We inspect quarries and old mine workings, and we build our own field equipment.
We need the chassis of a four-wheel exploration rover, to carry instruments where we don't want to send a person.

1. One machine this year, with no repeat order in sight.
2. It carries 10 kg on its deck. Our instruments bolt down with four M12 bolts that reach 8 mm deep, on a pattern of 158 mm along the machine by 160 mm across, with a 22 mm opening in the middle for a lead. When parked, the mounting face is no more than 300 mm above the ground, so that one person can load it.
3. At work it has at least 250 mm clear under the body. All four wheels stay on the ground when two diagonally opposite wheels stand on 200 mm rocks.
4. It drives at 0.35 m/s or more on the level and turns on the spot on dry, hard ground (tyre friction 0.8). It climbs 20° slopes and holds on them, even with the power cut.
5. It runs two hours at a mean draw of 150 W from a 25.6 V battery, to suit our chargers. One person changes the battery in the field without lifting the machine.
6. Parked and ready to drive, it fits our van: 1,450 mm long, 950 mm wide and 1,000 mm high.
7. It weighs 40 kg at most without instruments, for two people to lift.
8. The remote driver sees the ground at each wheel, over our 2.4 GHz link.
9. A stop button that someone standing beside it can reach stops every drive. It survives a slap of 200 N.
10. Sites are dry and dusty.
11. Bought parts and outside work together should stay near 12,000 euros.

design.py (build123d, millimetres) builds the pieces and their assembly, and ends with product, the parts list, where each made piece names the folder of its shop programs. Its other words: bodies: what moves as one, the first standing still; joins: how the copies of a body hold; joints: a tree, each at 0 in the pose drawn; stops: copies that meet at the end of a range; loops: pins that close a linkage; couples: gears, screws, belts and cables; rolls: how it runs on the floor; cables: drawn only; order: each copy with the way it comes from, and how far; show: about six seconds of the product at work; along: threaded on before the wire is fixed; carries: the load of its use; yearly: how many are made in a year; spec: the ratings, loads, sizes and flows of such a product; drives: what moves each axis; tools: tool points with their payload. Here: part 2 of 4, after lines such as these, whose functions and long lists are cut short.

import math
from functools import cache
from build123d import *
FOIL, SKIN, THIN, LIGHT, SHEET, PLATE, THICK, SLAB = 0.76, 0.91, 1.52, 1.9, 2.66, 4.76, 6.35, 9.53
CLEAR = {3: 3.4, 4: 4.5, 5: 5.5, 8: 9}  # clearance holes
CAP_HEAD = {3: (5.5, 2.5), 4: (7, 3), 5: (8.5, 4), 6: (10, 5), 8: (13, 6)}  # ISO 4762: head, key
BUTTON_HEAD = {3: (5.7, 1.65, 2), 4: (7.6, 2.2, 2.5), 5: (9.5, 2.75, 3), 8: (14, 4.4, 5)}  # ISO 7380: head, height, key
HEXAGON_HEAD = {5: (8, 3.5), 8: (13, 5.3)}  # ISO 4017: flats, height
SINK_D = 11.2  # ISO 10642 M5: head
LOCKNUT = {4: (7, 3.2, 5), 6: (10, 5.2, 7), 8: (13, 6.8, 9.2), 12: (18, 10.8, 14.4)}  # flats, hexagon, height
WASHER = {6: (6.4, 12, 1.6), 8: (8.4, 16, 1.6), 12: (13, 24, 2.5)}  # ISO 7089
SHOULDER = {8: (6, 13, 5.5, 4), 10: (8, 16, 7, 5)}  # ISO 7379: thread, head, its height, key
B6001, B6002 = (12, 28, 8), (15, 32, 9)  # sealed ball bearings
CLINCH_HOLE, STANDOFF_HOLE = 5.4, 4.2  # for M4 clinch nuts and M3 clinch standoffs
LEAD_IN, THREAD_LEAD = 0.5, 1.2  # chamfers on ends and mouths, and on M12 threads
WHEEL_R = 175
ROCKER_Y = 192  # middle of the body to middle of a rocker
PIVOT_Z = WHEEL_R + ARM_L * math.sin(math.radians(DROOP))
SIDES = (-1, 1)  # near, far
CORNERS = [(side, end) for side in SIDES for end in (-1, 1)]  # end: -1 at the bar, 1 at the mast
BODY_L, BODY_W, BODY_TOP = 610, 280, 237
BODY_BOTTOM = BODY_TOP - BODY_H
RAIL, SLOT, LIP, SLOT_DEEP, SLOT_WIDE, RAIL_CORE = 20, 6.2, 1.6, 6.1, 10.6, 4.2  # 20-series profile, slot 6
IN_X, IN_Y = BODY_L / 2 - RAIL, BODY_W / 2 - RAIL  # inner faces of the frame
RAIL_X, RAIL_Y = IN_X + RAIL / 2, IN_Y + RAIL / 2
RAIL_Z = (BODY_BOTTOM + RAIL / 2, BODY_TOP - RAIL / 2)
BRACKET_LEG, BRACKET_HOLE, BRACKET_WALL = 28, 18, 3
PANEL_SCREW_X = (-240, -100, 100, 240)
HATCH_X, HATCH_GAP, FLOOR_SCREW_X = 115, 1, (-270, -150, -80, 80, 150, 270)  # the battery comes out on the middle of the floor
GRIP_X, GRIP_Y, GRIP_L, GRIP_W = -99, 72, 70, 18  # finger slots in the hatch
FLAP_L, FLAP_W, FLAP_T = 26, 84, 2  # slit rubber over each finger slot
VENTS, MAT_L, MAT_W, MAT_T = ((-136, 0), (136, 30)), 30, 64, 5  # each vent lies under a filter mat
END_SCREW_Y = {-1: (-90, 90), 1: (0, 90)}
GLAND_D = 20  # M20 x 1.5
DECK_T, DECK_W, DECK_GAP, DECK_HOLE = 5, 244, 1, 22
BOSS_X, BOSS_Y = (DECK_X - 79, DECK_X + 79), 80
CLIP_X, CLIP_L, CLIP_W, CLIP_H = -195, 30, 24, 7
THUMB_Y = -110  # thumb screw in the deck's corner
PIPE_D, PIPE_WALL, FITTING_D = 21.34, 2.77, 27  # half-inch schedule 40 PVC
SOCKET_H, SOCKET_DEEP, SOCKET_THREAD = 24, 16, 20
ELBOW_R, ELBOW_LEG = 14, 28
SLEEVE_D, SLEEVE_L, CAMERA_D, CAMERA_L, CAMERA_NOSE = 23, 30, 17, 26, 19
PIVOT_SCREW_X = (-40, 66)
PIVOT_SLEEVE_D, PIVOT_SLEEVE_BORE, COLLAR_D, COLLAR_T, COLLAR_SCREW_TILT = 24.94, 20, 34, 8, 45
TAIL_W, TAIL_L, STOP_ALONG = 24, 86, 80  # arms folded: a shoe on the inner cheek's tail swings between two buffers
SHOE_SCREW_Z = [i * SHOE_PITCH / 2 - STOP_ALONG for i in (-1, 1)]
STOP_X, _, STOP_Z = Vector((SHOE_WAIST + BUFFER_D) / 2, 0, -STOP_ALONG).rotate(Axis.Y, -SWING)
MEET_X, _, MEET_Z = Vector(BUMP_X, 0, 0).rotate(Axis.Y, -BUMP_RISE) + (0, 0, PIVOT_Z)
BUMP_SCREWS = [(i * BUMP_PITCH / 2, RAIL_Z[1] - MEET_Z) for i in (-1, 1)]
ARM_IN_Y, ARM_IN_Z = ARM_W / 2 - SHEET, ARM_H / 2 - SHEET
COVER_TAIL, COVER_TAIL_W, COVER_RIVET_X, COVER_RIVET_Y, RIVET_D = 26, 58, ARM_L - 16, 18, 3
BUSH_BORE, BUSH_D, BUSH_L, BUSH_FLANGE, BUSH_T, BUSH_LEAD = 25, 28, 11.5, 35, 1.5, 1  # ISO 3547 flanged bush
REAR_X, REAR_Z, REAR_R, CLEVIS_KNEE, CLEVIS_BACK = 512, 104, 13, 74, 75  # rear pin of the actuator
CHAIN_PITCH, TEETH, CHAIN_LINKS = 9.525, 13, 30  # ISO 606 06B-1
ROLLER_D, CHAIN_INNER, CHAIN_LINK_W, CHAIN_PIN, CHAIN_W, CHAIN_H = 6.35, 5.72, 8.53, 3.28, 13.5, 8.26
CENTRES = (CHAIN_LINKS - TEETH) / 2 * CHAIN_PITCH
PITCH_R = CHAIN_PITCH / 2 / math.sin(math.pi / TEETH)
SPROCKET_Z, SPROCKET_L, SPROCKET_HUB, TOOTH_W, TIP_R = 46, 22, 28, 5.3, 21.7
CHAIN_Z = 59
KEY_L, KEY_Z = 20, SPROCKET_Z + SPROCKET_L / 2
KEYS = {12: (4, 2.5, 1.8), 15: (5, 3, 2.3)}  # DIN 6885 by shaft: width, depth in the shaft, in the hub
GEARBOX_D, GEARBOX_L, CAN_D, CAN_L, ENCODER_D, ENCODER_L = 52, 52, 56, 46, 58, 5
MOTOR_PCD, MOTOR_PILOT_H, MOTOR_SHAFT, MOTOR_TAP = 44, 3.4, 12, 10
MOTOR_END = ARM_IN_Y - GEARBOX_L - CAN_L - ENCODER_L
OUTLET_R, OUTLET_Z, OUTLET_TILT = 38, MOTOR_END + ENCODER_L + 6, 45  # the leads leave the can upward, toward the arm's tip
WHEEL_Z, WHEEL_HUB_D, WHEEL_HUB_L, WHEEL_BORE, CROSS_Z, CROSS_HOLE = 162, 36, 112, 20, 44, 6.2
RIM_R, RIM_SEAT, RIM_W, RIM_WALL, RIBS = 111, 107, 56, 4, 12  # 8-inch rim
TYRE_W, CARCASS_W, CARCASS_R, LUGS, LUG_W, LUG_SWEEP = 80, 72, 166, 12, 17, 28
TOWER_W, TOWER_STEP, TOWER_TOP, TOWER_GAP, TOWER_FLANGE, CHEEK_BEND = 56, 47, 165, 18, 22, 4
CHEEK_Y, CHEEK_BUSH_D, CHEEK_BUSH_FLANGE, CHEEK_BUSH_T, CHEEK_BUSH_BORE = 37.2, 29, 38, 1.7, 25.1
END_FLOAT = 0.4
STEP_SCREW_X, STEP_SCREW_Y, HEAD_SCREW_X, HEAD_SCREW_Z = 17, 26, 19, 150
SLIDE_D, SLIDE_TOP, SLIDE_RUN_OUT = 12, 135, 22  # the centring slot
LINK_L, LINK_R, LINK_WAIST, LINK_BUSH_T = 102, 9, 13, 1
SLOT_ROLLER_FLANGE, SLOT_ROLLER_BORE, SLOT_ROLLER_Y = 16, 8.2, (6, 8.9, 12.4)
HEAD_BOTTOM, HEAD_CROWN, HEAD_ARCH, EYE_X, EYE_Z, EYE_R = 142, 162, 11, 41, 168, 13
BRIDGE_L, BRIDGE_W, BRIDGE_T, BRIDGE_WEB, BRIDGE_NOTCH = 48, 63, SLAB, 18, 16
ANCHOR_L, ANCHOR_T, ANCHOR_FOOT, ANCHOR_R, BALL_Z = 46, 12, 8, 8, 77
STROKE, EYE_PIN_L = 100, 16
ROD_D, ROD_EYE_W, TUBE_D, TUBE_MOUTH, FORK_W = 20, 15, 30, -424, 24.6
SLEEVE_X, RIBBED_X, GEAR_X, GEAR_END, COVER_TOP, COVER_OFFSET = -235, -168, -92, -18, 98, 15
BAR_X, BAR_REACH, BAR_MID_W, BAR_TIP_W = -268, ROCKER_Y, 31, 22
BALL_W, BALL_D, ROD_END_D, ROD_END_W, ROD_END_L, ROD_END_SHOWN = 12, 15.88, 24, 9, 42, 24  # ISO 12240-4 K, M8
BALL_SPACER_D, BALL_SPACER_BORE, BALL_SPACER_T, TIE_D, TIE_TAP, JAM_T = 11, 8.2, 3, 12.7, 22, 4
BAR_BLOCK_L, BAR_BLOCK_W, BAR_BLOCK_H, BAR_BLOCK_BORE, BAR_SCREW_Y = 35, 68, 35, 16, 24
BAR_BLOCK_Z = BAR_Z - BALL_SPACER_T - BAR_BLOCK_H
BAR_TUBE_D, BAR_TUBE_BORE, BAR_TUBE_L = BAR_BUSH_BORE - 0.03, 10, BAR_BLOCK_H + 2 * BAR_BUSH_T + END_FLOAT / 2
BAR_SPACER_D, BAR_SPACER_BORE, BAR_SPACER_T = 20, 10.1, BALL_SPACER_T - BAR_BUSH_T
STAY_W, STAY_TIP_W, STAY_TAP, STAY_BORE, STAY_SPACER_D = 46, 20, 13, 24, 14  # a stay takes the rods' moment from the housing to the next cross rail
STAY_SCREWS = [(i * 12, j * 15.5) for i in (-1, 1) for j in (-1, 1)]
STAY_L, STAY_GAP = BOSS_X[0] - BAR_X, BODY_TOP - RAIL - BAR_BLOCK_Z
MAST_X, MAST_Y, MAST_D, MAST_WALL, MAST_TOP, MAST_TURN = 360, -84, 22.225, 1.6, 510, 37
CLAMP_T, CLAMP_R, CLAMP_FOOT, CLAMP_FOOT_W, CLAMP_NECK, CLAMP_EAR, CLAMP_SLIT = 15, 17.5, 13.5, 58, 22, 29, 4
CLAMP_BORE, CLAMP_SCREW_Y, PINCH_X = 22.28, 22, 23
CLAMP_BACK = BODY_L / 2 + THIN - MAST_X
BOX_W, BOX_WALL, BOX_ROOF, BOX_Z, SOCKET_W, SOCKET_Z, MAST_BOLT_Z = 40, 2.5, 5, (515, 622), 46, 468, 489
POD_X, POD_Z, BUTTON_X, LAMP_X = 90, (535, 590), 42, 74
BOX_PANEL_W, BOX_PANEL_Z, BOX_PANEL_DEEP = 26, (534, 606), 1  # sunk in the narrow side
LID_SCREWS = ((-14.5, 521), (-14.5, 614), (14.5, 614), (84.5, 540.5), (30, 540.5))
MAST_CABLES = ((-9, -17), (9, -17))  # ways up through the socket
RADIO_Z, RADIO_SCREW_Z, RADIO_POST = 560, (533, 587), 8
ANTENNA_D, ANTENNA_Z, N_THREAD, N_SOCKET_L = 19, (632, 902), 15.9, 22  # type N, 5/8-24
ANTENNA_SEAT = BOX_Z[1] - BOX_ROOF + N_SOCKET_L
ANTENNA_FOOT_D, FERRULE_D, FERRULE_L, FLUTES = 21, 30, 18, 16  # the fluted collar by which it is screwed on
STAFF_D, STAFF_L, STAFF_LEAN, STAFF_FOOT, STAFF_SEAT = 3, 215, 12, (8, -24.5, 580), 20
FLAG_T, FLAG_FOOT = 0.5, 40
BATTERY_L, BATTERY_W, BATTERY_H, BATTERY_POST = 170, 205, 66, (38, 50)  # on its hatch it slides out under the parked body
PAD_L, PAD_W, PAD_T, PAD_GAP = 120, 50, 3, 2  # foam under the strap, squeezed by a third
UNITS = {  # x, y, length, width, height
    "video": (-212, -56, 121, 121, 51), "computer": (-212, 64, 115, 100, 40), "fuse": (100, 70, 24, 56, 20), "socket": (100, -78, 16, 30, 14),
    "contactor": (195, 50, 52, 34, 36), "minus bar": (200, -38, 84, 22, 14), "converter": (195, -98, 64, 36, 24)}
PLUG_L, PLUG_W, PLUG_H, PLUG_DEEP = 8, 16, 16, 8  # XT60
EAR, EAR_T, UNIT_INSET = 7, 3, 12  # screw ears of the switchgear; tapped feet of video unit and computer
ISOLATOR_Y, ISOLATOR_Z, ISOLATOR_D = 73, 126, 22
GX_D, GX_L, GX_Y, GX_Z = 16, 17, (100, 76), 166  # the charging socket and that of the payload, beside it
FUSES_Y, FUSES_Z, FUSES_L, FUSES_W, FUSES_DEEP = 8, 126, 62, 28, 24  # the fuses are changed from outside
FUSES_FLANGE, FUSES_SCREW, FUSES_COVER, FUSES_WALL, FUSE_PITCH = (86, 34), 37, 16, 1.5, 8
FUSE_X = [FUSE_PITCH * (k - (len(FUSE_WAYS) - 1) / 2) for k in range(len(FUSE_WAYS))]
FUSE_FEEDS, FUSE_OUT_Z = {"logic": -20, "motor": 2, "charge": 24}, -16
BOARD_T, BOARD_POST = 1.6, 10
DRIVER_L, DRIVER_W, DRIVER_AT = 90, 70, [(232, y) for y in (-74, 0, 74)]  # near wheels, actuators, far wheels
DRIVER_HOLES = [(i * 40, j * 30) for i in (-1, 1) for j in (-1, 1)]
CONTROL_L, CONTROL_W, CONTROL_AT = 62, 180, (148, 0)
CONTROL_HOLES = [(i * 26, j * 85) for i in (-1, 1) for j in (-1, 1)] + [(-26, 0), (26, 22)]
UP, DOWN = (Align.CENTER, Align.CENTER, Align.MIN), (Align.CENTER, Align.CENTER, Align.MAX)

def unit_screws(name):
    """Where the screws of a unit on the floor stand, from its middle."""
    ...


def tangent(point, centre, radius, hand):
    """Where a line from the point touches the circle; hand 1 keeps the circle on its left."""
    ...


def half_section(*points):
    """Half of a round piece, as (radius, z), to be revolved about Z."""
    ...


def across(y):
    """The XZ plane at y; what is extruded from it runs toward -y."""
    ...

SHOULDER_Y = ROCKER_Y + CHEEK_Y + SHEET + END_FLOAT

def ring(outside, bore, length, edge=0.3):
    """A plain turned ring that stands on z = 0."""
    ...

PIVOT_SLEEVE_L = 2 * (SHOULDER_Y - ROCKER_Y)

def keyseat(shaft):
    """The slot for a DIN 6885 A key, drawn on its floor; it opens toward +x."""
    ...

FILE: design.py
# ======== towers ========
@cache
def cheek_leg(tail):
    """The lower leg of a cheek, as far up as its bend."""
    with BuildSketch() as leg:
        Rectangle(TOWER_W, TOWER_STEP - CHEEK_BEND, align=(Align.CENTER, Align.MIN))
        Circle(TOWER_W / 2)
        if tail:
            with Locations((0, -TAIL_L / 2)):
                SlotCenterToCenter(TAIL_L, TAIL_W, rotation=90)
            fillet([v for v in leg.vertices() if -TOWER_W / 2 < v.Y < -TAIL_W / 2], 10)
            with Locations(*[(0, z) for z in SHOE_SCREW_Z]):
                Circle(CLEAR[5] / 2, mode=Mode.SUBTRACT)
        Circle(CHEEK_BUSH_D / 2 + 0.1, mode=Mode.SUBTRACT)
    return leg.sketch


def cheek(tail):
    """It stands on the +y side: lower leg, step, upright with the slot, and a flange on top. It is bent soft, then hardened in a clamping fixture."""
    mid = SHEET / 2
    with BuildPart() as plate:
        with BuildSketch(Plane.YZ):
            with BuildLine() as run:
                FilletPolyline((CHEEK_Y + mid, 0), (CHEEK_Y + mid, TOWER_STEP + mid), (TOWER_GAP / 2 + mid, TOWER_STEP + mid),
                               (TOWER_GAP / 2 + mid, TOWER_TOP - mid), (TOWER_FLANGE, TOWER_TOP - mid), radius=CHEEK_BEND + mid)
            trace(run.line, SHEET)
        extrude(amount=TOWER_W / 2, both=True)
        with Locations((0, CHEEK_Y, 0)):
            Box(TOWER_W, 2 * CHEEK_Y, 2 * (TOWER_STEP - CHEEK_BEND), mode=Mode.SUBTRACT)
        extrude(across(CHEEK_Y) * cheek_leg(tail), amount=SHEET, dir=(0, 1, 0))
        with BuildSketch(across(SLIDE_RUN_OUT - SLIDE_D / 2)):  # the slot runs through the bend and ends on the step
            with Locations((0, (SLIDE_TOP + TOWER_STEP) / 2)):
                SlotCenterToCenter(SLIDE_TOP - TOWER_STEP, SLIDE_D + 0.3, rotation=90)
        extrude(amount=TOWER_GAP, mode=Mode.SUBTRACT)
        with Locations((0, SLIDE_RUN_OUT - SLIDE_D / 2, TOWER_STEP)):
            Cylinder(SLIDE_D / 2 + 0.15, 4 * SHEET, mode=Mode.SUBTRACT)
        with Locations(*[(i * STEP_SCREW_X, STEP_SCREW_Y, TOWER_STEP) for i in (-1, 1)]):
            Cylinder(CLEAR[5] / 2, 4 * SHEET, mode=Mode.SUBTRACT)
        with Locations(*[Location((i * HEAD_SCREW_X, 0, HEAD_SCREW_Z), (90, 0, 0)) for i in (-1, 1)]):
            Hole(CLEAR[5] / 2)
    return plate.part


def make_outer_cheek():
    return cheek(False)


def make_inner_cheek():
    return cheek(True)


def make_cheek_bush():
    with BuildPart() as bush:  # its flange is the thrust washer of the arm
        Cylinder(CHEEK_BUSH_FLANGE / 2, CHEEK_BUSH_T, align=DOWN)
        Cylinder(CHEEK_BUSH_D / 2, SHEET + END_FLOAT / 2, align=UP)
        Hole(CHEEK_BUSH_BORE / 2)
        chamfer(bush.edges().group_by(Axis.Z)[0] + bush.edges().group_by(Axis.Z)[-1], 0.3)
    return bush.part


def make_tower_head():
    with BuildPart() as head:
        with BuildSketch() as outline:  # y is the height above the pivot
            with Locations((0, HEAD_CROWN)):
                Circle(TOWER_W / 2)
                Rectangle(2 * TOWER_W, TOWER_W, align=(Align.CENTER, Align.MAX), mode=Mode.SUBTRACT)
                Rectangle(TOWER_W, HEAD_CROWN - HEAD_BOTTOM, align=(Align.CENTER, Align.MAX))
            with Locations((EYE_X / 2, EYE_Z)):
                SlotCenterToCenter(EYE_X, 2 * EYE_R)  # the nose for the actuator's pin
            with Locations((0, SLIDE_TOP)):
                Circle(HEAD_ARCH, mode=Mode.SUBTRACT)  # clears the links
            fillet([v for v in outline.vertices() if 0 < v.X < EYE_X and abs(abs(v.Y - EYE_Z) - EYE_R) < 0.01], 6)
        extrude(amount=TOWER_GAP / 2, both=True)
        with Locations((EYE_X, EYE_Z)):
            Hole(8 / 2)  # M8
        with Locations(*[(i * HEAD_SCREW_X, HEAD_SCREW_Z) for i in (-1, 1)]):
            Hole(5 / 2)  # M5 from both sides
    return head.part


def make_tower_bridge():
    with BuildPart() as bridge:  # it ties the two steps together
        with BuildSketch() as outline:
            Rectangle(BRIDGE_L, BRIDGE_W)
            with Locations(*[(i * (BRIDGE_L + BRIDGE_WEB) / 2, 0) for i in (-1, 1)]):
                Rectangle(BRIDGE_L, BRIDGE_NOTCH, mode=Mode.SUBTRACT)  # the links dip in here
            fillet(outline.vertices(), 3)
        extrude(amount=BRIDGE_T)
        with GridLocations(2 * STEP_SCREW_X, 2 * STEP_SCREW_Y, 2, 2):
            Hole(5 / 2)  # M5
    return bridge.part


def make_rod_anchor():
    seat = TOWER_STEP + SHEET
    with BuildPart() as anchor:
        with BuildSketch() as outline:  # y is the height above the pivot
            with Locations((0, seat)):
                Rectangle(ANCHOR_L, ANCHOR_FOOT, align=(Align.CENTER, Align.MIN))
                Rectangle(2 * ANCHOR_R, BALL_Z - seat, align=(Align.CENTER, Align.MIN))
            with Locations((0, BALL_Z)):
                Circle(ANCHOR_R)
            fillet([v for v in outline.vertices() if abs(v.X) < ANCHOR_R + 1 and abs(v.Y - seat - ANCHOR_FOOT) < 0.01], 3.5)
        extrude(amount=ANCHOR_T / 2, both=True)
        with Locations((0, BALL_Z)):
            Hole(8 / 2)  # M8
        with Locations(*[Location((i * STEP_SCREW_X, seat, 0), (90, 0, 0)) for i in (-1, 1)]):
            Hole(CLEAR[5] / 2)
    return anchor.part


def make_fold_link():
    with BuildPart() as link:
        with BuildSketch() as outline:
            Rectangle(LINK_L, LINK_WAIST, align=(Align.MIN, Align.CENTER))
            with Locations((0, 0), (LINK_L, 0)):
                Circle(LINK_R)
            fillet([v for v in outline.vertices() if abs(abs(v.Y) - LINK_WAIST / 2) < 0.01], 12)
        extrude(amount=PLATE)
        with Locations((0, 0), (LINK_L, 0)):
            Hole(10 / 2)  # H7, for the bushes
    return link.part


def make_slot_roller():
    back, face, end = SLOT_ROLLER_Y
    with BuildPart() as roller:  # hardened and greased
        with Locations((0, 0, back)):
            Cylinder(SLOT_ROLLER_FLANGE / 2, face - back, align=UP)
            Cylinder(SLIDE_D / 2, end - back, align=UP)
        Hole(SLOT_ROLLER_BORE / 2)
        chamfer(roller.edges().group_by(Axis.Z)[0] + roller.edges().group_by(Axis.Z)[-1], 0.3)
    return roller.part


# ======== differential ========
def make_differential_bar():
    with BuildPart() as bar:
        with BuildSketch():
            with BuildLine():
                half = [(BAR_TIP_W / 2, -BAR_REACH), (BAR_MID_W / 2, -BAR_MID_W), (BAR_MID_W / 2, BAR_MID_W), (BAR_TIP_W / 2, BAR_REACH)]
                Polyline(*half, *[(-x, -y) for x, y in half], close=True)
            make_face()
            with Locations((0, -BAR_REACH), (0, BAR_REACH)):
                Circle(BAR_TIP_W / 2)
        extrude(amount=SLAB)
        Hole(10.03 / 2)
        with Locations((0, -BAR_REACH), (0, BAR_REACH)):
            Hole(8 / 2)  # M8
    return bar.part


def make_bar_housing():
    with BuildPart() as housing:  # the origin is the foot of its bore
        with BuildSketch():
            with Locations((BAR_BLOCK_L / 2 - IN_X - BAR_X, 0)):
                RectangleRounded(BAR_BLOCK_L, BAR_BLOCK_W, 2)
        extrude(amount=BAR_BLOCK_H)
        Hole(BAR_BLOCK_BORE / 2)  # H7; a bush is pressed in from each end
        chamfer(housing.edges(Select.LAST).filter_by(GeomType.CIRCLE), BUSH_LEAD)
        with Locations(*[Location((0, i * BAR_SCREW_Y, RAIL_Z[1] - BAR_BLOCK_Z), (0, 90, 0)) for i in (-1, 1)]):
            Hole(CLEAR[5] / 2)
        with Locations(*STAY_SCREWS):
            Cylinder(5 / 2, STAY_TAP, align=UP, mode=Mode.SUBTRACT)  # M5
            Cylinder(4.2 / 2, STAY_TAP + 4, align=UP, mode=Mode.SUBTRACT)
    return housing.part


def make_bar_stay():
    back, neck, tip = -STAY_W / 2, BAR_BLOCK_L, (STAY_L, 0)
    with BuildPart() as stay:  # the origin lies under the housing's bore
        with BuildSketch() as outline:
            with BuildLine():
                half = [(back, STAY_W / 2), (neck, STAY_W / 2), tangent((neck, STAY_W / 2), tip, STAY_TIP_W / 2, -1)]
                Polyline(*half, *[(x, -y) for x, y in reversed(half)], close=True)
            make_face()
            fillet(outline.vertices().group_by(Axis.X)[0], 2)
            with Locations(tip):
                Circle(STAY_TIP_W / 2)
            Circle(STAY_BORE / 2, mode=Mode.SUBTRACT)  # it clears the bush's flange, and a socket reaches the nut through it
        extrude(amount=SLAB)
        with Locations(*STAY_SCREWS, tip):
            Hole(CLEAR[5] / 2)
    return stay.part


def make_stay_spacer():
    return ring(STAY_SPACER_D, CLEAR[5], STAY_GAP, 0)


def make_bar_spacer():
    return ring(BAR_SPACER_D, BAR_SPACER_BORE, BAR_SPACER_T)  # the thrust face for a bush's flange


def make_bar_distance_tube():
    return ring(BAR_TUBE_D, BAR_TUBE_BORE, BAR_TUBE_L)  # clamped on the pin, it is the journal in both bushes and sets the end float


def make_ball_spacer():
    return ring(BALL_SPACER_D, BALL_SPACER_BORE, BALL_SPACER_T, 0)  # lets the rod end tilt


BALL_Y = ROCKER_Y - STEP_SCREW_Y - ANCHOR_T / 2 - BALL_SPACER_T - BALL_W / 2
TIE_SPAN = math.hypot(BAR_X, BAR_REACH - BALL_Y)
TIE_L = TIE_SPAN - 2 * ROD_END_SHOWN


def make_tie_rod():
    with BuildPart() as rod:
        Cylinder(TIE_D / 2, TIE_L)
        chamfer(rod.edges().filter_by(GeomType.CIRCLE), 0.3)
        with Locations((0, 0, -TIE_L / 2), (0, 0, TIE_L / 2)):
            Cylinder(8 / 2, 2 * TIE_TAP, mode=Mode.SUBTRACT)  # M8
            Cylinder(6.8 / 2, 2 * (TIE_TAP + 4), mode=Mode.SUBTRACT)
    return rod.part


# ======== mast ========
def make_mast_tube():
    with BuildPart() as tube:
        with BuildSketch(Plane.XY.offset(BODY_BOTTOM)):
            Circle(MAST_D / 2)
            Circle(MAST_D / 2 - MAST_WALL, mode=Mode.SUBTRACT)
        extrude(amount=MAST_TOP - BODY_BOTTOM)
        with Locations(Location((0, 0, MAST_BOLT_Z), (0, 90, 0))):
            Hole(CLEAR[4] / 2)
    return tube.part


def clamp_outline():
    with BuildSketch() as outline:
        with Locations((CLAMP_BACK, 0)):
            Rectangle(CLAMP_FOOT, CLAMP_FOOT_W, align=(Align.MIN, Align.CENTER))
            Rectangle(CLAMP_EAR - CLAMP_BACK, CLAMP_NECK, align=(Align.MIN, Align.CENTER))
        Circle(CLAMP_R)
        fillet([v for v in outline.vertices() if CLAMP_BACK < v.X < CLAMP_EAR and abs(abs(v.Y) - CLAMP_NECK / 2) < 0.01], 5.5)
    return outline.sketch


def make_mast_clamp():
    outline = clamp_outline()
    with BuildPart() as clamp:  # the origin is the mast's axis
        extrude(outline, amount=CLAMP_T / 2, both=True)
        with Locations((0, 0, CLAMP_T / 2)):
            CounterSinkHole(CLAMP_BORE / 2, CLAMP_BORE / 2 + LEAD_IN, counter_sink_angle=90)
        Box(CLAMP_EAR, CLAMP_SLIT, CLAMP_T, align=(Align.MIN, Align.CENTER, Align.CENTER), mode=Mode.SUBTRACT)
        with Locations(*[Location((CLAMP_BACK, i * CLAMP_SCREW_Y, 0), (0, 90, 0)) for i in (-1, 1)]):
            Hole(CLEAR[5] / 2)
        with Locations(Location((PINCH_X, 0, 0), (90, 0, 0))):
            Hole(5 / 2)  # M5 in the far ear
            Cylinder(CLEAR[5] / 2, CLAMP_NECK, align=UP, mode=Mode.SUBTRACT)
    return clamp.part


@cache
def box_outline():
    """The mast box from the side: a column for the radio and a pod for the stop button and the lamp."""
    with BuildSketch() as outline:
        with Locations((0, sum(BOX_Z) / 2)):
            Rectangle(BOX_W, BOX_Z[1] - BOX_Z[0])
        with Locations((POD_X / 2, sum(POD_Z) / 2)):
            Rectangle(POD_X, POD_Z[1] - POD_Z[0])
        fillet([v for v in outline.vertices() if v.Y > BOX_Z[0]], 4)
    return outline.sketch


STAFF = Pos(*STAFF_FOOT) * Rot(0, 0, -MAST_TURN) * Rot(0, STAFF_LEAN, 0)  # on the mast box
LID_Y = BOX_W / 2 - BOX_WALL


def make_mast_box():
    with BuildPart() as box:
        extrude(across(LID_Y) * box_outline(), amount=BOX_W - BOX_WALL, dir=(0, -1, 0))
        with BuildSketch(across(LID_Y)):
            add(box_outline())
            offset(amount=-BOX_WALL)
            with Locations((0, BOX_Z[1]), (BOX_W / 2 - BOX_WALL + POD_X / 2, POD_Z[1])):
                Rectangle(POD_X, 2 * BOX_ROOF, mode=Mode.SUBTRACT)  # thick roofs, for a blow on the button or the antenna
            with Locations(*LID_SCREWS):
                Circle(4.2, mode=Mode.SUBTRACT)  # screw bosses
        extrude(amount=2 * LID_Y, mode=Mode.SUBTRACT)
        with BuildSketch(Plane.YZ.offset(-BOX_W / 2)):
            with Locations((0, sum(BOX_PANEL_Z) / 2)):
                RectangleRounded(BOX_PANEL_W, BOX_PANEL_Z[1] - BOX_PANEL_Z[0], 3)
        extrude(amount=BOX_PANEL_DEEP, mode=Mode.SUBTRACT)
        with BuildSketch(Plane.XY.offset(SOCKET_Z)):
            RectangleRounded(SOCKET_W, SOCKET_W, 7)
        extrude(amount=BOX_Z[0] - SOCKET_Z)
        with Locations(STAFF):
            with Locations((0, 0, -4)):
                Cylinder(6, STAFF_SEAT + 4, align=UP)
            Cylinder(STAFF_D / 2 + 0.15, STAFF_L, align=UP, mode=Mode.SUBTRACT)
        with Locations(*[Location((0, -LID_Y, z), (-90, 0, 0)) for z in RADIO_SCREW_Z]):
            Cylinder(4, RADIO_POST, align=UP)  # posts of the radio
            Cylinder(1.1, RADIO_POST, align=UP, mode=Mode.SUBTRACT)
        with Locations(*[Location((x, LID_Y, z), (-90, 0, 0)) for x, z in LID_SCREWS]):
            Cylinder(1.1, 9, align=DOWN, mode=Mode.SUBTRACT)
        with Locations((0, 0, SOCKET_Z)):
            Cylinder(MAST_D / 2 + 0.15, MAST_TOP - SOCKET_Z, align=UP, mode=Mode.SUBTRACT)
            with Locations(*MAST_CABLES):
                Cylinder(3.3, BOX_Z[0] + 2 * BOX_WALL - SOCKET_Z - 8, align=UP, mode=Mode.SUBTRACT)
        with Locations(*[Location((x, y + 3, BOX_Z[0] - 3), (-15, 0, 0)) for x, y in MAST_CABLES]):
            Cylinder(4, 16, mode=Mode.SUBTRACT)  # the cable ways turn in to the box
        with Locations(Location((0, 0, MAST_BOLT_Z), (0, 90, 0))):
            Hole(CLEAR[4] / 2)
        with Locations((0, 0, BOX_Z[1]), (BUTTON_X, 0, POD_Z[1]), (LAMP_X, 0, POD_Z[1])):
            Hole(16.3 / 2, BOX_ROOF)  # N socket, stop button, lamp
    return box.part


def make_mast_box_lid():
    with BuildPart() as lid:
        with BuildSketch():
            add(box_outline())
            with Locations((0, BOX_Z[0])):
                Rectangle(POD_X, 0.6, mode=Mode.SUBTRACT)
            with Locations(*LID_SCREWS):
                Circle(CLEAR[3] / 2, mode=Mode.SUBTRACT)
        extrude(amount=BOX_WALL)
    return lid.part


def make_flag_staff():
    with BuildPart() as staff:  # a plastic rod, which bends aside when it is knocked
        Cylinder(STAFF_D / 2, STAFF_L, align=UP)
    return staff.part


def make_flag():
    with BuildPart() as flag:
        with BuildSketch() as cloth:
            with BuildLine():
                Polyline((-4, FLAG_FOOT), (6, FLAG_FOOT - 12), (17, 95), (16, 160), (8, STAFF_L - 8), (-2, STAFF_L - 8), (-10, 125), close=True)
            make_face()
            fillet([v for v in cloth.vertices() if abs(v.X) > 9], 60)
        extrude(amount=FLAG_T)
    return flag.part


# ======== boards ========
def board(length, width, holes):
    with BuildPart() as bare:
        with BuildSketch():
            RectangleRounded(length, width, 3)
            with Locations(*holes):
                Circle(3.2 / 2, mode=Mode.SUBTRACT)
        extrude(amount=BOARD_T)
    return bare.part


def make_driver_board():
    return board(DRIVER_L, DRIVER_W, DRIVER_HOLES)


def make_control_board():
    return board(CONTROL_L, CONTROL_W, CONTROL_HOLES)


# ======== bought: fasteners and bearings ========
def hexagon(flats, z):
    with BuildSketch(Plane.XY.offset(z)) as sketch:
        RegularPolygon(flats / 2, 6, major_radius=False)
    return sketch.sketch


@cache
def make_cap_screw(d, length):
    head, key = CAP_HEAD[d]
    with BuildPart() as screw:
        Cylinder(head / 2, d, align=UP)
        Cylinder(d / 2, length, align=DOWN)
        chamfer(screw.edges().group_by(Axis.Z)[0] + screw.edges().group_by(Axis.Z)[-1], 0.1 * d)
        extrude(hexagon(key, d), amount=-0.55 * d, mode=Mode.SUBTRACT)
    return screw.part


@cache
def make_button_screw(d, length):
    head, height, key = BUTTON_HEAD[d]
    with BuildPart() as screw:
        with BuildSketch(Plane.XZ):
            with BuildLine():
                Polyline((0.66 * key, height), (0, height), (0, -length), (0.4 * d, -length), (d / 2, 0.1 * d - length), (d / 2, 0), (head / 2, 0), (head / 2, 0.15 * height))
                RadiusArc((head / 2, 0.15 * height), (0.66 * key, height), -0.6 * head)
            make_face()
        revolve(axis=Axis.Z)
        extrude(hexagon(key, height), amount=-0.6 * height, mode=Mode.SUBTRACT)
    return screw.part


def make_hexagon_bolt(d, length):
    flats, height = HEXAGON_HEAD[d]
    with BuildPart() as bolt:
        extrude(hexagon(flats, 0), amount=height)
        Cylinder(d / 2, length, align=DOWN)
        chamfer(bolt.edges().group_by(Axis.Z)[0], 0.6)
    return bolt.part


def make_countersunk_screw(length):
    with BuildPart() as screw:  # ISO 10642 M5
        revolve(half_section((0, 0), (SINK_D / 2, 0), (2.5, -3.1), (2.5, 0.5 - length), (2, -length), (0, -length)), Axis.Z)
        extrude(hexagon(3, 0), amount=-2.2, mode=Mode.SUBTRACT)
    return screw.part


@cache
def make_set_screw(d, length):
    with BuildPart() as screw:
        Cylinder(d / 2, length, align=DOWN)
        chamfer(screw.edges().group_by(Axis.Z)[0], 0.12 * d)
        extrude(hexagon(d / 2, 0), amount=-0.4 * length, mode=Mode.SUBTRACT)
    return screw.part


@cache
def make_tapping_screw():
    with BuildPart() as screw:  # 2.9 x 9.5
        Cylinder(2.8, 2.2, align=UP)
        fillet(screw.edges().group_by(Axis.Z)[-1], 1.2)
        Cylinder(2.9 / 2, 9.5, align=DOWN)
    return screw.part


@cache
def make_shoulder_screw(d, length, thread):
    m, head, height, key = SHOULDER[d]
    with BuildPart() as screw:  # the shoulder's end lies on z = 0
        with Locations((0, 0, length)):
            Cylinder(head / 2, height, align=UP)
        Cylinder(d / 2 - 0.01, length, align=UP)
        Cylinder(m / 2, thread, align=DOWN)
        chamfer(screw.edges().group_by(Axis.Z)[0] + screw.edges().group_by(Axis.Z)[-1], 0.6)
        extrude(hexagon(key, length + height), amount=-0.6 * height, mode=Mode.SUBTRACT)
    return screw.part


def make_thumb_screw():
    with BuildPart() as screw:  # DIN 464 M5 x 10
        revolve(half_section((0, -10), (2.5, -10), (2.5, 0), (5, 0), (5, 7.5), (10, 7.5), (10, 11.5), (0, 11.5)), Axis.Z)
        with Locations((0, 0, 9.5)):
            with PolarLocations(10.2, 20):
                Cylinder(0.8, 4, mode=Mode.SUBTRACT)
    return screw.part


@cache
def make_locknut(d):
    flats, hexagon_h, height = LOCKNUT[d]
    with BuildPart() as nut:
        extrude(hexagon(flats, 0), amount=hexagon_h)
        Cylinder(0.47 * flats, height, align=UP)
        chamfer(nut.edges().group_by(Axis.Z)[-1], 0.06 * flats)
        Hole(d / 2)
    return nut.part


@cache
def make_hexagon_nut(d, flats, height):
    """Also jam nuts, panel nuts and standoffs."""
    with BuildPart() as nut:
        extrude(hexagon(flats, 0), amount=height)
        Hole(d / 2)
    return nut.part


def make_washer(d):
    bore, outside, thickness = WASHER[d]
    return ring(outside, bore, thickness, 0)


@cache
def make_hammer_nut():
    with BuildPart() as nut:  # the origin lies on the profile's face, the slot runs along x
        with BuildSketch(Plane.YZ):
            with Locations((0, -LIP)):
                head = Rectangle(10, 3.1, align=(Align.CENTER, Align.MAX))
                chamfer(head.vertices().group_by(Axis.Y)[0], 1)
                Rectangle(5.8, 1.3, align=(Align.CENTER, Align.MIN))
        extrude(amount=2.9, both=True)
        Hole(5 / 2)
    return nut.part


def make_clinch_nut():
    with BuildPart() as nut:
        revolve(half_section((2, -0.9), (CLINCH_HOLE / 2, -0.9), (CLINCH_HOLE / 2, 0), (3.95, 0), (3.95, 2), (2, 2)), Axis.Z)
    return nut.part


def make_blind_rivet():
    grip = SHEET + FOIL
    with BuildPart() as rivet:  # as set
        revolve(half_section((0.8, 0.9), (1.8, 0.8), (3.1, 0.2), (3.1, 0), (RIVET_D / 2, 0), (RIVET_D / 2, -grip), (2.2, -grip), (2.2, -grip - 1.2),
                             (1.4, -grip - 2.6), (0.8, -grip - 2.6)), Axis.Z)
    return rivet.part


def make_corner_bracket():
    with BuildPart() as bracket:  # cast, for 20-series profile; its legs run along x and y
        with BuildSketch():
            with BuildLine():
                Polyline((0, 0), (BRACKET_LEG, 0), (BRACKET_LEG, BRACKET_WALL), (BRACKET_WALL, BRACKET_LEG), (0, BRACKET_LEG), close=True)
            make_face()
        extrude(amount=RAIL / 2 - 0.5, both=True)
        with Locations((BRACKET_WALL, BRACKET_WALL, 0)):
            Box(BRACKET_LEG, BRACKET_LEG, RAIL - 6, align=(Align.MIN, Align.MIN, Align.CENTER), mode=Mode.SUBTRACT)
        with Locations(Location((BRACKET_HOLE, 0, 0), (90, 0, 0)), Location((0, BRACKET_HOLE, 0), (0, 90, 0))):
            Hole(CLEAR[5] / 2)
    return bracket.part


def make_inner_ring(bearing):
    bore, outside, width = bearing
    return ring(bore + 0.32 * (outside - bore), bore, width, 0)


def make_outer_ring(bearing):
    bore, outside, width = bearing
    seal, rim = bore / 2 + 0.16 * (outside - bore) + 0.05, outside / 2 - 0.14 * (outside - bore)
    with BuildPart() as outer:  # with its seals
        revolve(half_section((seal, 0.3), (rim, 0.3), (rim, 0), (outside / 2, 0), (outside / 2, width), (rim, width), (rim, width - 0.3), (seal, width - 0.3)), Axis.Z)
    return outer.part


def make_flanged_bush(bore, outside, length, flange, thickness):
    with BuildPart() as bush:  # the flange's underside lies on z = 0
        Cylinder(flange / 2, thickness, align=UP)
        Cylinder(outside / 2, length - thickness, align=DOWN)
        chamfer(bush.edges().group_by(Axis.Z)[0], 0.4)
        Hole(bore / 2)
    return bush.part


def make_key(shaft):
    with BuildPart() as key:
        extrude(keyseat(shaft), amount=KEYS[shaft][0])
    return key.part


def make_rod_end():
    with BuildPart() as end:  # the ball's bore runs along y, the stud down z
        Cylinder(ROD_END_D / 2, ROD_END_W, rotation=(90, 0, 0))
        fillet(end.edges().filter_by(GeomType.CIRCLE), 1.3)
        revolve(half_section((0, -10), (4.4, -10), (4.4, -13), (4, -17), (4, 1 - ROD_END_L), (3.2, -ROD_END_L), (0, -ROD_END_L)), Axis.Z)
        Sphere(BALL_D / 2 + 0.03, mode=Mode.SUBTRACT)
    return end.part


def make_rod_end_ball():
    with BuildPart() as ball:
        Sphere(BALL_D / 2)
        Box(BALL_D, BALL_D, BALL_W, mode=Mode.INTERSECT)
        Hole(8 / 2)
    return ball.part


# ======== bought: wheels and drives ========
def make_rim():
    half, hub = RIM_W / 2, WHEEL_HUB_L / 2
    with BuildPart() as rim:
        edge = [(RIM_SEAT, half - 3), (RIM_R, half - 3), (RIM_R, half), (RIM_SEAT - RIM_WALL, half), (RIM_SEAT - 2 * RIM_WALL, 14),
                (RIM_SEAT - 4 * RIM_WALL, RIM_WALL / 2), (WHEEL_HUB_D / 2, RIM_WALL / 2), (WHEEL_HUB_D / 2, hub - 2), (WHEEL_HUB_D / 2 - 2, hub), (WHEEL_BORE / 2, hub)]
        revolve(half_section(*edge, *[(r, -z) for r, z in reversed(edge)]), Axis.Z)
        with BuildPart(mode=Mode.PRIVATE) as rib:
            extrude(half_section((WHEEL_HUB_D / 2 - 1, -30), (RIM_SEAT - RIM_WALL, -18), (RIM_SEAT - RIM_WALL, 18), (WHEEL_HUB_D / 2 - 1, 30)), amount=1.5, both=True)
        with PolarLocations(0, RIBS, 180 / RIBS):
            add(rib.part)
        with Locations(*[Location((0, 0, i * CROSS_Z), (0, 90, 0)) for i in (-1, 1)]):
            Hole(CROSS_HOLE / 2, WHEEL_HUB_D)
    return rim.part


def make_tyre():
    half, lip = CARCASS_W / 2, RIM_W / 2 - 3
    back, front = -LUG_SWEEP / 2, LUG_SWEEP / 2
    lug = [(back - LUG_W / 2, 3), (back + 3, -5), (front + LUG_W / 2, 27), (front + LUG_W / 2 + 1, TYRE_W), (front - LUG_W / 2, TYRE_W), (front - LUG_W / 2, 31)]
    with BuildPart() as tyre:
        for k in range(2 * LUGS):  # each lug runs from the crown to a shoulder, left and right in turn
            with BuildSketch(Plane.YZ.rotated((0, 0, k * 180 / LUGS)).offset(140)):
                with BuildLine():
                    Polyline(*[(u, v * (-1) ** k) for u, v in lug], close=True)
                make_face()
        extrude(amount=WHEEL_R - 130)
        with BuildSketch(Plane.XZ):  # over the lugs
            with BuildLine():
                ThreePointArc((163, -TYRE_W / 2 + 2), (WHEEL_R, 0), (163, TYRE_W / 2 - 2))
                Polyline((163, TYRE_W / 2 - 2), (152, TYRE_W / 2), (145, half - 3), (145, 3 - half), (152, -TYRE_W / 2), (163, -TYRE_W / 2 + 2))
            make_face()
        revolve(axis=Axis.Z, mode=Mode.INTERSECT)
        with BuildSketch(Plane.XZ):  # the carcass
            with BuildLine():
                shoulder, bead = (157, half - 8), (RIM_R + 3, RIM_W / 2 + 1)
                ThreePointArc((shoulder[0], -shoulder[1]), (CARCASS_R, 0), shoulder)
                for side in SIDES:
                    ThreePointArc((shoulder[0], side * shoulder[1]), (137, side * half), (bead[0], side * bead[1]))
                Polyline(bead, (RIM_R, RIM_W / 2), (RIM_R, lip), (RIM_SEAT, lip), (RIM_SEAT, -lip), (RIM_R, -lip), (RIM_R, -RIM_W / 2), (bead[0], -bead[1]))
            make_face()
        revolve(axis=Axis.Z)
    return tyre.part


def make_gearbox():
    with BuildPart() as box:
        with Locations((0, 0, ARM_IN_Y)):
            Cylinder(GEARBOX_D / 2, GEARBOX_L, align=DOWN)
            Cylinder(B6001[1] / 2 - 0.03, MOTOR_PILOT_H, align=UP)
            chamfer(box.edges().group_by(Axis.Z)[-1], 0.3)
            with PolarLocations(MOTOR_PCD / 2, 4, 45):
                Hole(5 / 2, MOTOR_TAP + 1)
            Hole(MOTOR_SHAFT / 2 + 0.05, 20)
    return box.part


def make_motor_can():
    with BuildPart() as can:  # motor and brake
        with Locations((0, 0, ARM_IN_Y - GEARBOX_L)):
            Cylinder(CAN_D / 2, CAN_L, align=DOWN)
        chamfer(can.edges().group_by(Axis.Z)[-1], 1)
        with BuildSketch(Plane.YZ.rotated((0, 0, OUTLET_TILT)).offset(OUTLET_R)):
            with Locations((0, OUTLET_Z)):
                SlotOverall(18, 10)  # strain relief of its two leads
        extrude(amount=-OUTLET_R / 2)
    return can.part


def make_motor_end_cap():
    with BuildPart() as cap:  # over the encoder
        with Locations((0, 0, MOTOR_END)):
            Cylinder(ENCODER_D / 2, ENCODER_L, align=UP)
            fillet(cap.edges().group_by(Axis.Z)[0], 1.5)
            Cylinder(10, 2, align=DOWN)
    return cap.part


def make_motor_shaft():
    with BuildPart() as shaft:
        with Locations((0, 0, SPROCKET_Z + SPROCKET_L)):
            Cylinder(MOTOR_SHAFT / 2, SPROCKET_Z + SPROCKET_L - ARM_IN_Y + 19, align=DOWN)
        chamfer(shaft.edges().group_by(Axis.Z)[-1], LEAD_IN)
        extrude(keyseat(MOTOR_SHAFT), amount=MOTOR_SHAFT, mode=Mode.SUBTRACT)
    return shaft.part


SPROCKET_SCREW_Z = SPROCKET_Z + 4.5


def make_sprocket(bore):
    """A tooth gap and the keyway point along +x."""
    width, _, depth = KEYS[bore]
    back, front, end = CHAIN_Z - TOOTH_W / 2, CHAIN_Z + TOOTH_W / 2, SPROCKET_Z + SPROCKET_L
    with BuildSketch() as gap:
        seat = 0.505 * ROLLER_D
        with Locations((PITCH_R, 0)):
            Circle(seat)
            Polygon((-seat / 2, -0.866 * seat), (3, 3 - 2.7 * seat), (3, 2.7 * seat - 3), (-seat / 2, 0.866 * seat), align=None)
    with BuildPart() as sprocket:
        revolve(half_section((bore / 2, SPROCKET_Z), (SPROCKET_HUB / 2, SPROCKET_Z), (SPROCKET_HUB / 2, back), (TIP_R - 4, back), (TIP_R, back + 1.2),
                             (TIP_R, front - 1.2), (TIP_R - 4, front), (SPROCKET_HUB / 2, front), (SPROCKET_HUB / 2, end), (bore / 2, end)), Axis.Z)
        with BuildSketch(Plane.XY.offset(back)):
            with PolarLocations(0, TEETH):
                add(gap.sketch)
        extrude(amount=TOOTH_W, mode=Mode.SUBTRACT)
        with Locations((0, 0, KEY_Z)):
            Box(bore / 2 + depth, width, SPROCKET_L, align=(Align.MIN, Align.CENTER, Align.CENTER), mode=Mode.SUBTRACT)
        if bore == MOTOR_SHAFT:
            with Locations(Location((0, SPROCKET_HUB / 2, SPROCKET_SCREW_Z), (-90, 0, 0))):
                Hole(5 / 2, SPROCKET_HUB / 2)
    return sprocket.part


def make_chain():
    """Closed round a sprocket at the origin and one at x = CENTRES."""
    run, step = CENTRES / CHAIN_PITCH, 360 / TEETH
    pins = [Vector(k * CHAIN_PITCH, PITCH_R) if k < run else Vector(CENTRES, 0) + Vector(0, PITCH_R).rotate(Axis.Z, -step * (k - run)) for k in range(CHAIN_LINKS // 2)]
    pins += [Vector(CENTRES, 0) - pin for pin in pins]
    links = [Location((p + q) / 2, (0, 0, math.degrees(math.atan2(q.Y - p.Y, q.X - p.X)))) for p, q in zip(pins, pins[1:] + pins[:1])]
    with BuildPart() as chain:
        for first, inside, outside in ((0, CHAIN_INNER, CHAIN_LINK_W), (1, CHAIN_LINK_W + 0.3, CHAIN_LINK_W + 2.5)):
            with BuildSketch(Plane.XY.offset(CHAIN_Z + inside / 2), Plane.XY.offset(CHAIN_Z - outside / 2)):
                with Locations(*links[first::2]):
                    SlotCenterToCenter(CHAIN_PITCH, CHAIN_H)
            extrude(amount=(outside - inside) / 2)
        for d, length in ((ROLLER_D, CHAIN_INNER), (CHAIN_PIN, CHAIN_W)):
            with BuildSketch(Plane.XY.offset(CHAIN_Z - length / 2)):
                with Locations(*pins):
                    Circle(d / 2)
            extrude(amount=length)
    return chain.part


def in_tower(x, z, droop):
    """Where a point of the mast-end arm lies, from the pivot."""
    return Vector(x, 0, z).rotate(Axis.Y, droop)

def actuator_length(droop):
    return (in_tower(REAR_X, REAR_Z, droop) - Vector(EYE_X, 0, EYE_Z)).length


CLOSED = actuator_length(0)
NUT_X, NUT_L = SLEEVE_X - 10, 20  # its nut, at the end of the closed rod
ACTUATOR_OUTLET = (-53, COVER_OFFSET + 29, -5)  # its two leads leave inboard


def actuator_case(inboard):
    with BuildPart() as case:
        with BuildSketch(Plane.YZ.offset(TUBE_MOUTH)):
            Circle(TUBE_D / 2)
        extrude(amount=SLEEVE_X - TUBE_MOUTH)
        chamfer(case.edges().group_by(Axis.X)[0], 1.5)
        with BuildSketch(Plane.YZ.offset(SLEEVE_X - 12)):  # nose of the switch housing
            Circle(TUBE_D / 2 + 2)
        with BuildSketch(Plane.YZ.offset(SLEEVE_X)):
            Circle(TUBE_D / 2 + 4)
        loft()
        for start, end, width, low, high in ((SLEEVE_X, RIBBED_X, 40, -20, 31), (RIBBED_X, GEAR_X, 46, -25, 39)):
            with BuildSketch(Plane.YZ.offset(start)):
                with Locations((inboard * 3, (low + high) / 2)):
                    RectangleRounded(width, high - low, 5)
            extrude(amount=end - start)
        with Locations(*[(RIBBED_X + 5 + 6 * k, inboard * 3, 39) for k in range(6)], (RIBBED_X + 41, inboard * 3, 39)):
            Box(2.5, 50, 4, mode=Mode.SUBTRACT)  # ribs
        with BuildSketch(across(inboard * COVER_OFFSET / 3)):  # worm housing
            with Locations(((GEAR_X + GEAR_END) / 2, 8)):
                RectangleRounded(GEAR_END - GEAR_X, 72, 6)
        extrude(amount=30, both=True)
        with BuildSketch(across(inboard * COVER_OFFSET)) as side:  # cover of the upright motor
            with Locations(((GEAR_X + GEAR_END) / 2, 30)):
                Rectangle(GEAR_END - GEAR_X - 2, COVER_TOP - 30, align=(Align.CENTER, Align.MIN))
            fillet(side.vertices().group_by(Axis.Y)[-1].sort_by(Axis.X)[0], 20)
            fillet(side.vertices().group_by(Axis.Y)[-1].sort_by(Axis.X)[-1], 3)
        extrude(amount=29, both=True)
        chamfer([e for e in case.edges() if e.center().Z > 46 and abs(abs(e.center().Y - inboard * COVER_OFFSET) - 29) < 0.01], 2)
        with Locations((GEAR_END - 30, inboard * COVER_OFFSET, COVER_TOP)):
            Box(48, 38, 0.8, mode=Mode.SUBTRACT)  # recess for the rating plate
        with BuildSketch(Plane.XZ):  # rear fork
            Circle(REAR_R)
            Rectangle(-GEAR_END, 2 * REAR_R, align=(Align.MAX, Align.CENTER))
        extrude(amount=FORK_W / 2, both=True)
        Box(2 * REAR_R + 6, THICK + 0.5, 4 * REAR_R, mode=Mode.SUBTRACT)
        with Locations(Rotation(90, 0, 0)):
            Hole(10.05 / 2)
        with BuildSketch(across(inboard * ACTUATOR_OUTLET[1])):
            with Locations(ACTUATOR_OUTLET[::2]):
                SlotOverall(18, 10, rotation=90)  # strain relief
        extrude(amount=inboard * COVER_OFFSET)
        with BuildSketch(Plane.YZ.offset(NUT_X)):  # the nut runs in here, between its end switches
            Circle(ROD_D / 2 + 2.1)
        extrude(amount=-STROKE - NUT_L, mode=Mode.SUBTRACT)
        with BuildSketch(Plane.YZ.offset(NUT_X)):
            Circle(ROD_D / 2 + 0.05)
        extrude(amount=TUBE_MOUTH - NUT_X, mode=Mode.SUBTRACT)
    return case.part


def make_near_actuator_case():
    return actuator_case(1)


def make_far_actuator_case():
    return actuator_case(-1)


@cache
def make_actuator_rod():
    with BuildPart() as rod:  # the origin is its eye
        with BuildSketch(Plane.XZ):
            Circle(11)
            Rectangle(22, 13, align=(Align.MIN, Align.CENTER))
        extrude(amount=ROD_EYE_W / 2, both=True)
        with BuildSketch(Plane.YZ.offset(20)):
            Circle(ROD_D / 2)
        extrude(amount=CLOSED + NUT_X - 20)
        with BuildSketch(Plane.YZ.offset(CLOSED + NUT_X)):
            Circle(ROD_D / 2 + 2)
        extrude(amount=-NUT_L)
        with Locations(Rotation(90, 0, 0)):
            Hole(10.05 / 2)
    return rod.part


# ======== bought: stalks and mast ========
def make_stalk_socket():
    with BuildPart() as socket:  # PVC adapter, half-inch socket to M20
        Cylinder(FITTING_D / 2, SOCKET_H, align=UP)
        extrude(hexagon(FITTING_D + 0.5, 0), amount=6)
        Cylinder(SOCKET_THREAD / 2, DECK_T + 8, align=DOWN)
        with Locations((0, 0, SOCKET_H)):
            CounterBoreHole(7, PIPE_D / 2 + 0.05, SOCKET_DEEP)
    return socket.part


def make_elbow():
    with BuildPart() as elbow:  # half-inch PVC; its legs point down and along +x
        with BuildSketch(Plane.XY.offset(-ELBOW_R)):
            Circle(FITTING_D / 2 - 0.8)
            Circle(PIPE_D / 2 - PIPE_WALL, mode=Mode.SUBTRACT)
        revolve(axis=Axis((ELBOW_R, 0, -ELBOW_R), (0, 1, 0)), revolution_arc=90)
        with BuildSketch(Plane.XY.offset(-ELBOW_LEG), Plane.YZ.offset(ELBOW_R)):
            Circle(FITTING_D / 2)
            Circle(PIPE_D / 2 + 0.05, mode=Mode.SUBTRACT)
        extrude(amount=ELBOW_LEG - ELBOW_R)
    return elbow.part


def make_camera():
    with BuildPart() as camera:
        Cylinder(CAMERA_D / 2, CAMERA_L - 1, align=DOWN)
        Cylinder(SLEEVE_D / 2 + 0.5, CAMERA_NOSE, align=UP)
        chamfer(camera.edges().group_by(Axis.Z)[-1], 1.5)
        with Locations((0, 0, CAMERA_NOSE)):
            Hole(8, 3)
    return camera.part


def make_camera_lens():
    with BuildPart() as lens:
        with Locations((0, 0, CAMERA_NOSE - 3)):
            Cylinder(8, 2.5, align=UP)
        fillet(lens.edges().group_by(Axis.Z)[-1], 2)
    return lens.part


def make_tube_plug():
    with BuildPart() as plug:
        Cylinder(MAST_D / 2, 4, align=DOWN)
        fillet(plug.edges().group_by(Axis.Z)[0], 2)
        Cylinder(MAST_D / 2 - MAST_WALL + 0.02, 11, align=UP)
        chamfer(plug.edges().group_by(Axis.Z)[-1], 1)
        Cylinder(MAST_D / 2 - MAST_WALL - 2, 11, align=UP, mode=Mode.SUBTRACT)
    return plug.part


def make_radio():
    with BuildPart() as radio:  # it lies on z = 0, with an ear at each end
        Box(24, 42, 16, align=UP)
        Box(10, RADIO_SCREW_Z[1] - RADIO_SCREW_Z[0] + 9, 2.5, align=UP)
        with Locations(*[(0, z - RADIO_Z) for z in RADIO_SCREW_Z]):
            Hole(CLEAR[3] / 2)
        with Locations((0, -21, 10)):
            Box(12, 8, 9, mode=Mode.SUBTRACT)  # RJ45
    return radio.part


def make_antenna_socket():
    with BuildPart() as socket:  # type N bulkhead, 5/8-24
        extrude(hexagon(19, 0), amount=-3)
        Cylinder(N_THREAD / 2, N_SOCKET_L, align=UP)
        Cylinder(3, 7, align=DOWN)
    return socket.part


def make_antenna():
    low, high = ANTENNA_Z
    with BuildPart() as antenna:
        revolve(half_section((N_THREAD / 2, low), (ANTENNA_FOOT_D / 2, low), (ANTENNA_FOOT_D / 2, low + FERRULE_L), (11.5, low + 20), (11.5, low + 45), (ANTENNA_D / 2, low + 47),
                             (ANTENNA_D / 2, high - 16), (0, high - 16), (0, ANTENNA_SEAT), (N_THREAD / 2, ANTENNA_SEAT)), Axis.Z)
    return antenna.part


def make_antenna_collar():
    with BuildPart() as collar:
        with Locations((0, 0, ANTENNA_Z[0])):
            Cylinder(FERRULE_D / 2, FERRULE_L, align=UP)
            chamfer(collar.edges().filter_by(GeomType.CIRCLE), 1.5)
            Cylinder(ANTENNA_FOOT_D / 2, FERRULE_L, align=UP, mode=Mode.SUBTRACT)
            with PolarLocations(FERRULE_D / 2 + 1, FLUTES):
                Cylinder(2, FERRULE_L, align=UP, mode=Mode.SUBTRACT)
    return collar.part


def make_antenna_cap():
    with BuildPart() as cap:
        with Locations((0, 0, ANTENNA_Z[1])):
            Cylinder(ANTENNA_D / 2 + 0.5, 16, align=DOWN)
        fillet(cap.edges().group_by(Axis.Z)[-1], 2)
    return cap.part


def make_stop_button_body():
    with BuildPart() as body:  # 16 mm, two opening contacts
        Cylinder(10, 5, align=UP)
        Cylinder(16 / 2, 26, align=DOWN)
        with Locations((0, 0, 5)):
            Hole(6.7, 5)
        with Locations((0, 0, -26)):
            with GridLocations(6, 8, 2, 2):
                Box(2.8, 0.5, 5, align=DOWN)  # tags
    return body.part


def make_stop_button_head():
    with BuildPart() as head:
        with Locations((0, 0, 27)):
            Cylinder(15, 14, align=DOWN)
            fillet(head.edges().group_by(Axis.Z)[-1], 7)
            Cylinder(6.6, 23, align=DOWN)
    return head.part


def make_lamp_body():
    with BuildPart() as body:
        Cylinder(10, 52, align=UP)
        Cylinder(16 / 2, 14, align=DOWN)  # M16 x 1
        with Locations((0, -4, -14), (0, 4, -14)):
            Box(2.8, 0.5, 5, align=DOWN)  # tags
    return body.part


def make_lamp_lens():
    with BuildPart() as lens:
        with Locations((0, 0, 52)):
            Cylinder(10, 26, align=UP)
        fillet(lens.edges().group_by(Axis.Z)[-1], 6)
    return lens.part


def make_gland():
    with BuildPart() as gland:  # with a seal for several wires
        extrude(hexagon(24, 0), amount=5)
        Cylinder(11, 22, align=UP)
        fillet(gland.edges().group_by(Axis.Z)[-1], 4)
        Cylinder(GLAND_D / 2, 9, align=DOWN)
        Hole(6.5)
    return gland.part


# ======== bought: supply and computers ========
def make_battery():
    with BuildPart() as battery:
        Box(BATTERY_L, BATTERY_W, BATTERY_H, align=UP)
        fillet(battery.edges(), 3)
        with Locations(*[Location((BATTERY_L / 2, side * BATTERY_POST[0], BATTERY_POST[1]), (0, 90, 0)) for side in SIDES]):
            Cylinder(6, 6, align=UP)  # terminals, under rubber boots
    return battery.part


def make_filter_mat():
    with BuildPart() as mat:
        Box(MAT_L, MAT_W, MAT_T, align=UP)
    return mat.part


def make_slot_flap():
    with BuildPart() as flap:  # glued all round; fingers push through the slit
        Box(FLAP_L, FLAP_W, FLAP_T, align=UP)
        Box(0.5, GRIP_L - 6, FLAP_T, align=UP, mode=Mode.SUBTRACT)
    return flap.part


def make_battery_pad():
    with BuildPart() as pad:  # drawn at its free thickness
        Box(PAD_L, PAD_W, PAD_T, align=DOWN)
    return pad.part


SOCKETS = {"video": (-48, -30, -12, 6, 28, 48), "computer": (-38, -18, 2, 22)}  # along the +x face
SOCKET_LEVEL = 24


def cased_unit(name):
    _, _, length, width, height = UNITS[name]
    with BuildPart() as unit:
        with BuildSketch():
            RectangleRounded(length, width, 5)
        extrude(amount=height)
        with Locations((0, 0, height)):
            with GridLocations(0, 8, 1, width // 8 - 2):
                Box(length - 16, 4, 8, mode=Mode.SUBTRACT)  # cooling fins
        with Locations(*[(length / 2, y, SOCKET_LEVEL) for y in SOCKETS[name]]):
            Box(12, 12, 10, mode=Mode.SUBTRACT)
        with Locations(*unit_screws(name)):
            Cylinder(4 / 2, 8, align=UP, mode=Mode.SUBTRACT)
    return unit.part


def make_video_unit():
    return cased_unit("video")


def make_computer():
    return cased_unit("computer")


TERMINALS = {"fuse": [(0, -18), (0, 18)], "socket": [], "contactor": [(18, 9), (18, -9), (-20, 0), (0, 9), (0, -9)],
             "converter": [(24, 8), (24, -8), (-24, 8), (-24, -8), (0, 0)], "minus bar": [(x, 0) for x in range(-35, 36, 10)]}
STUD_H = 5


def eared_unit(name):
    _, _, length, width, height = UNITS[name]
    with BuildPart() as unit:
        Box(length, width, height, align=UP)
        fillet(unit.edges().filter_by(Axis.Z), 3)
        with BuildSketch():
            SlotCenterToCenter(max(length, width) + 2 * EAR, 12, rotation=90 * (width > length))
            with Locations(*unit_screws(name)):
                Circle(CLEAR[4] / 2, mode=Mode.SUBTRACT)
        extrude(amount=EAR_T)
        for x, y in TERMINALS[name]:
            with Locations((x, y, height)):
                Cylinder(3, STUD_H, align=UP)
        if name == "socket":
            with Locations((0, 0, height)):
                Box(PLUG_L, PLUG_W, PLUG_DEEP, align=DOWN, mode=Mode.SUBTRACT)
    return unit.part


def make_main_fuse():
    return eared_unit("fuse")


def make_battery_socket():
    return eared_unit("socket")


def make_battery_plug():
    with BuildPart() as plug:  # its shoulder lies on z = 0
        Box(PLUG_L + 2, PLUG_W + 2, PLUG_H, align=UP)
        fillet(plug.edges().filter_by(Axis.Z), 2)
        Box(PLUG_L, PLUG_W, PLUG_DEEP - 1, align=DOWN)
    return plug.part


def make_contactor():
    return eared_unit("contactor")


def make_minus_bar():
    return eared_unit("minus bar")


def make_fuse_box():
    with BuildPart() as box:  # its flange lies on the outside of the panel, on z = 0
        with BuildSketch():
            RectangleRounded(*FUSES_FLANGE, 4)
            with Locations((-FUSES_SCREW, 0), (FUSES_SCREW, 0)):
                Circle(CLEAR[4] / 2, mode=Mode.SUBTRACT)
        extrude(amount=EAR_T)
        with BuildSketch():
            RectangleRounded(FUSES_L, FUSES_W, 2)
        extrude(amount=-FUSES_DEEP)
        with BuildSketch(Plane.XY.offset(EAR_T)):  # the cover is pushed over this rim
            RectangleRounded(FUSES_L - 2 * FUSES_WALL, FUSES_W - 2 * FUSES_WALL, FUSES_WALL)
            RectangleRounded(FUSES_L - 4 * FUSES_WALL, FUSES_W - 4 * FUSES_WALL, 1, mode=Mode.SUBTRACT)
        extrude(amount=5)
        with Locations(*[(x, 0, EAR_T) for x in FUSE_X]):
            Box(4, 11, 9, align=UP)  # mini blade fuses
        with Locations(*[Location((x, FUSES_W / 2, FUSE_OUT_Z), (-90, 0, 0)) for x in FUSE_X]):
            Hole(2.5, 6)  # outlets
        with Locations(*[(x, 0, -FUSES_DEEP) for x in FUSE_FEEDS.values()]):
            Cylinder(3, STUD_H, align=DOWN)  # feeds
    return box.part


def make_fuse_cover():
    with BuildPart() as cover:
        with BuildSketch(Plane.XY.offset(EAR_T)):
            RectangleRounded(FUSES_L, FUSES_W, 2 * FUSES_WALL)
        extrude(amount=FUSES_COVER - EAR_T)
        offset(amount=-FUSES_WALL, openings=cover.faces().sort_by(Axis.Z)[0])
    return cover.part


def make_converter():
    return eared_unit("converter")


def make_isolator():
    with BuildPart() as isolator:  # its shoulder lies behind the panel, on z = 0
        Cylinder(17, 30, align=DOWN)
        Cylinder(ISOLATOR_D / 2, 12, align=UP)
        with Locations((0, 0, 12)):
            Box(20, 6, 12, align=UP)  # key
        with Locations((0, -9, -30), (0, 9, -30)):
            Cylinder(3, 8, align=DOWN)  # studs
    return isolator.part


def gx_contacts(count):
    return [at.position for at in PolarLocations(3.2, count, 90)]


def make_gx_socket(count):
    with BuildPart() as socket:  # GX16, keyed; its live contacts are sleeves, sunk in the insert
        Cylinder(9.5, 2, align=UP)
        Cylinder(7.5, 7, align=UP)
        Cylinder(GX_D / 2, GX_L - 5, align=DOWN)
        with Locations(*gx_contacts(count)):
            Cylinder(1.2, GX_L, align=DOWN)
            with Locations((0, 0, 7)):
                Hole(1.25, 8)
    return socket.part


def make_socket_cap():
    with BuildPart() as cap:
        with Locations((0, 0, 2)):
            Cylinder(9.5, 7, align=UP)
            fillet(cap.edges().group_by(Axis.Z)[-1], 1.5)
            Cylinder(7.25, 5, align=UP, mode=Mode.SUBTRACT)  # it stretches over the socket
    return cap.part


# ======== where each copy stands ========
X, Y, Z = Vector(1, 0, 0), Vector(0, 1, 0), Vector(0, 0, 1)
UPRIGHT, FLIP = Rot(90, 0, 0), Rot(180, 0, 0)  # a flat piece stood on edge; a piece turned over


def facing(point, way, along=None):
    """A place whose z points along way."""
    return Plane(point, x_dir=along, z_dir=way).location


def each(frames, *places):
    return [frame * place for frame in frames for place in places]


def circle_of(diameter, count, start, z):
    return [Pos(0, 0, z) * place for place in PolarLocations(diameter / 2, count, start)]


def over(slots, grip):
    """The screws that go into hammer nuts through work of this thickness."""
    return each(slots, Pos(0, 0, grip))


# ---- body ----
BRACKETS = [facing((end * RAIL_X, side * IN_Y, z + up * RAIL / 2), -side * up * X, -side * Y) for end in SIDES for z, up in zip(RAIL_Z, (1, -1)) for side in SIDES]
SLOTS = {  # on the face of a profile, x along its slot
    "bracket foot": each(BRACKETS, facing((BRACKET_HOLE, 0, 0), Y, X)),
    "bracket back": each(BRACKETS, facing((0, BRACKET_HOLE, 0), X, Y)),
    "side panel": [facing((x, side * BODY_W / 2, z), side * Y, X) for side in SIDES for z in RAIL_Z for x in PANEL_SCREW_X],
    "bump shoe": [facing((end * MEET_X + x, side * BODY_W / 2, RAIL_Z[1]), side * Y, X) for side, end in CORNERS for x, _ in BUMP_SCREWS],
    "end panel": [facing((end * BODY_L / 2, y, z), end * X, Y) for end in SIDES for z in RAIL_Z for y in END_SCREW_Y[end]],
    "floor": [facing((x, side * RAIL_Y, BODY_BOTTOM), -Z, X) for x in FLOOR_SCREW_X for side in SIDES],
    "pivot plate": [facing((x, side * IN_Y, z), -side * Y, X) for side in SIDES for z in RAIL_Z for x in PIVOT_SCREW_X],
    "bar housing": [facing((-IN_X, side * BAR_SCREW_Y, RAIL_Z[1]), X, Y) for side in SIDES],
    "stay": [facing((BOSS_X[0], 0, BODY_TOP - RAIL), -Z, Y)],
    "boss": [facing((x, side * BOSS_Y, BODY_TOP), Z, Y) for x in BOSS_X for side in SIDES],
    "clip": [facing((CLIP_X, side * RAIL_Y, BODY_TOP), Z, side * X) for side in SIDES],
    "thumb screw": [facing((RAIL_X, THUMB_Y, BODY_TOP), Z, Y)],
    "mast": [facing((BODY_L / 2, MAST_Y + i * CLAMP_SCREW_Y, z), X, Y) for z in RAIL_Z for i in SIDES]}
HUBS = [facing((0, side * (IN_Y - PLATE), PIVOT_Z), side * Y, Z) for side in SIDES]
PIVOT_SLEEVES = [facing((0, side * (SHOULDER_Y - PIVOT_SLEEVE_L), PIVOT_Z), side * Y, Z.rotate(Axis.Y, COLLAR_SCREW_TILT)) for side in SIDES]
SHAFT_ENDS = [facing((0, side * SHOULDER_Y, PIVOT_Z), side * Y, Z) for side in SIDES]
STOPS = [facing((i * STOP_X, side * IN_Y, PIVOT_Z + STOP_Z), side * Y, X) for side in SIDES for i in SIDES]
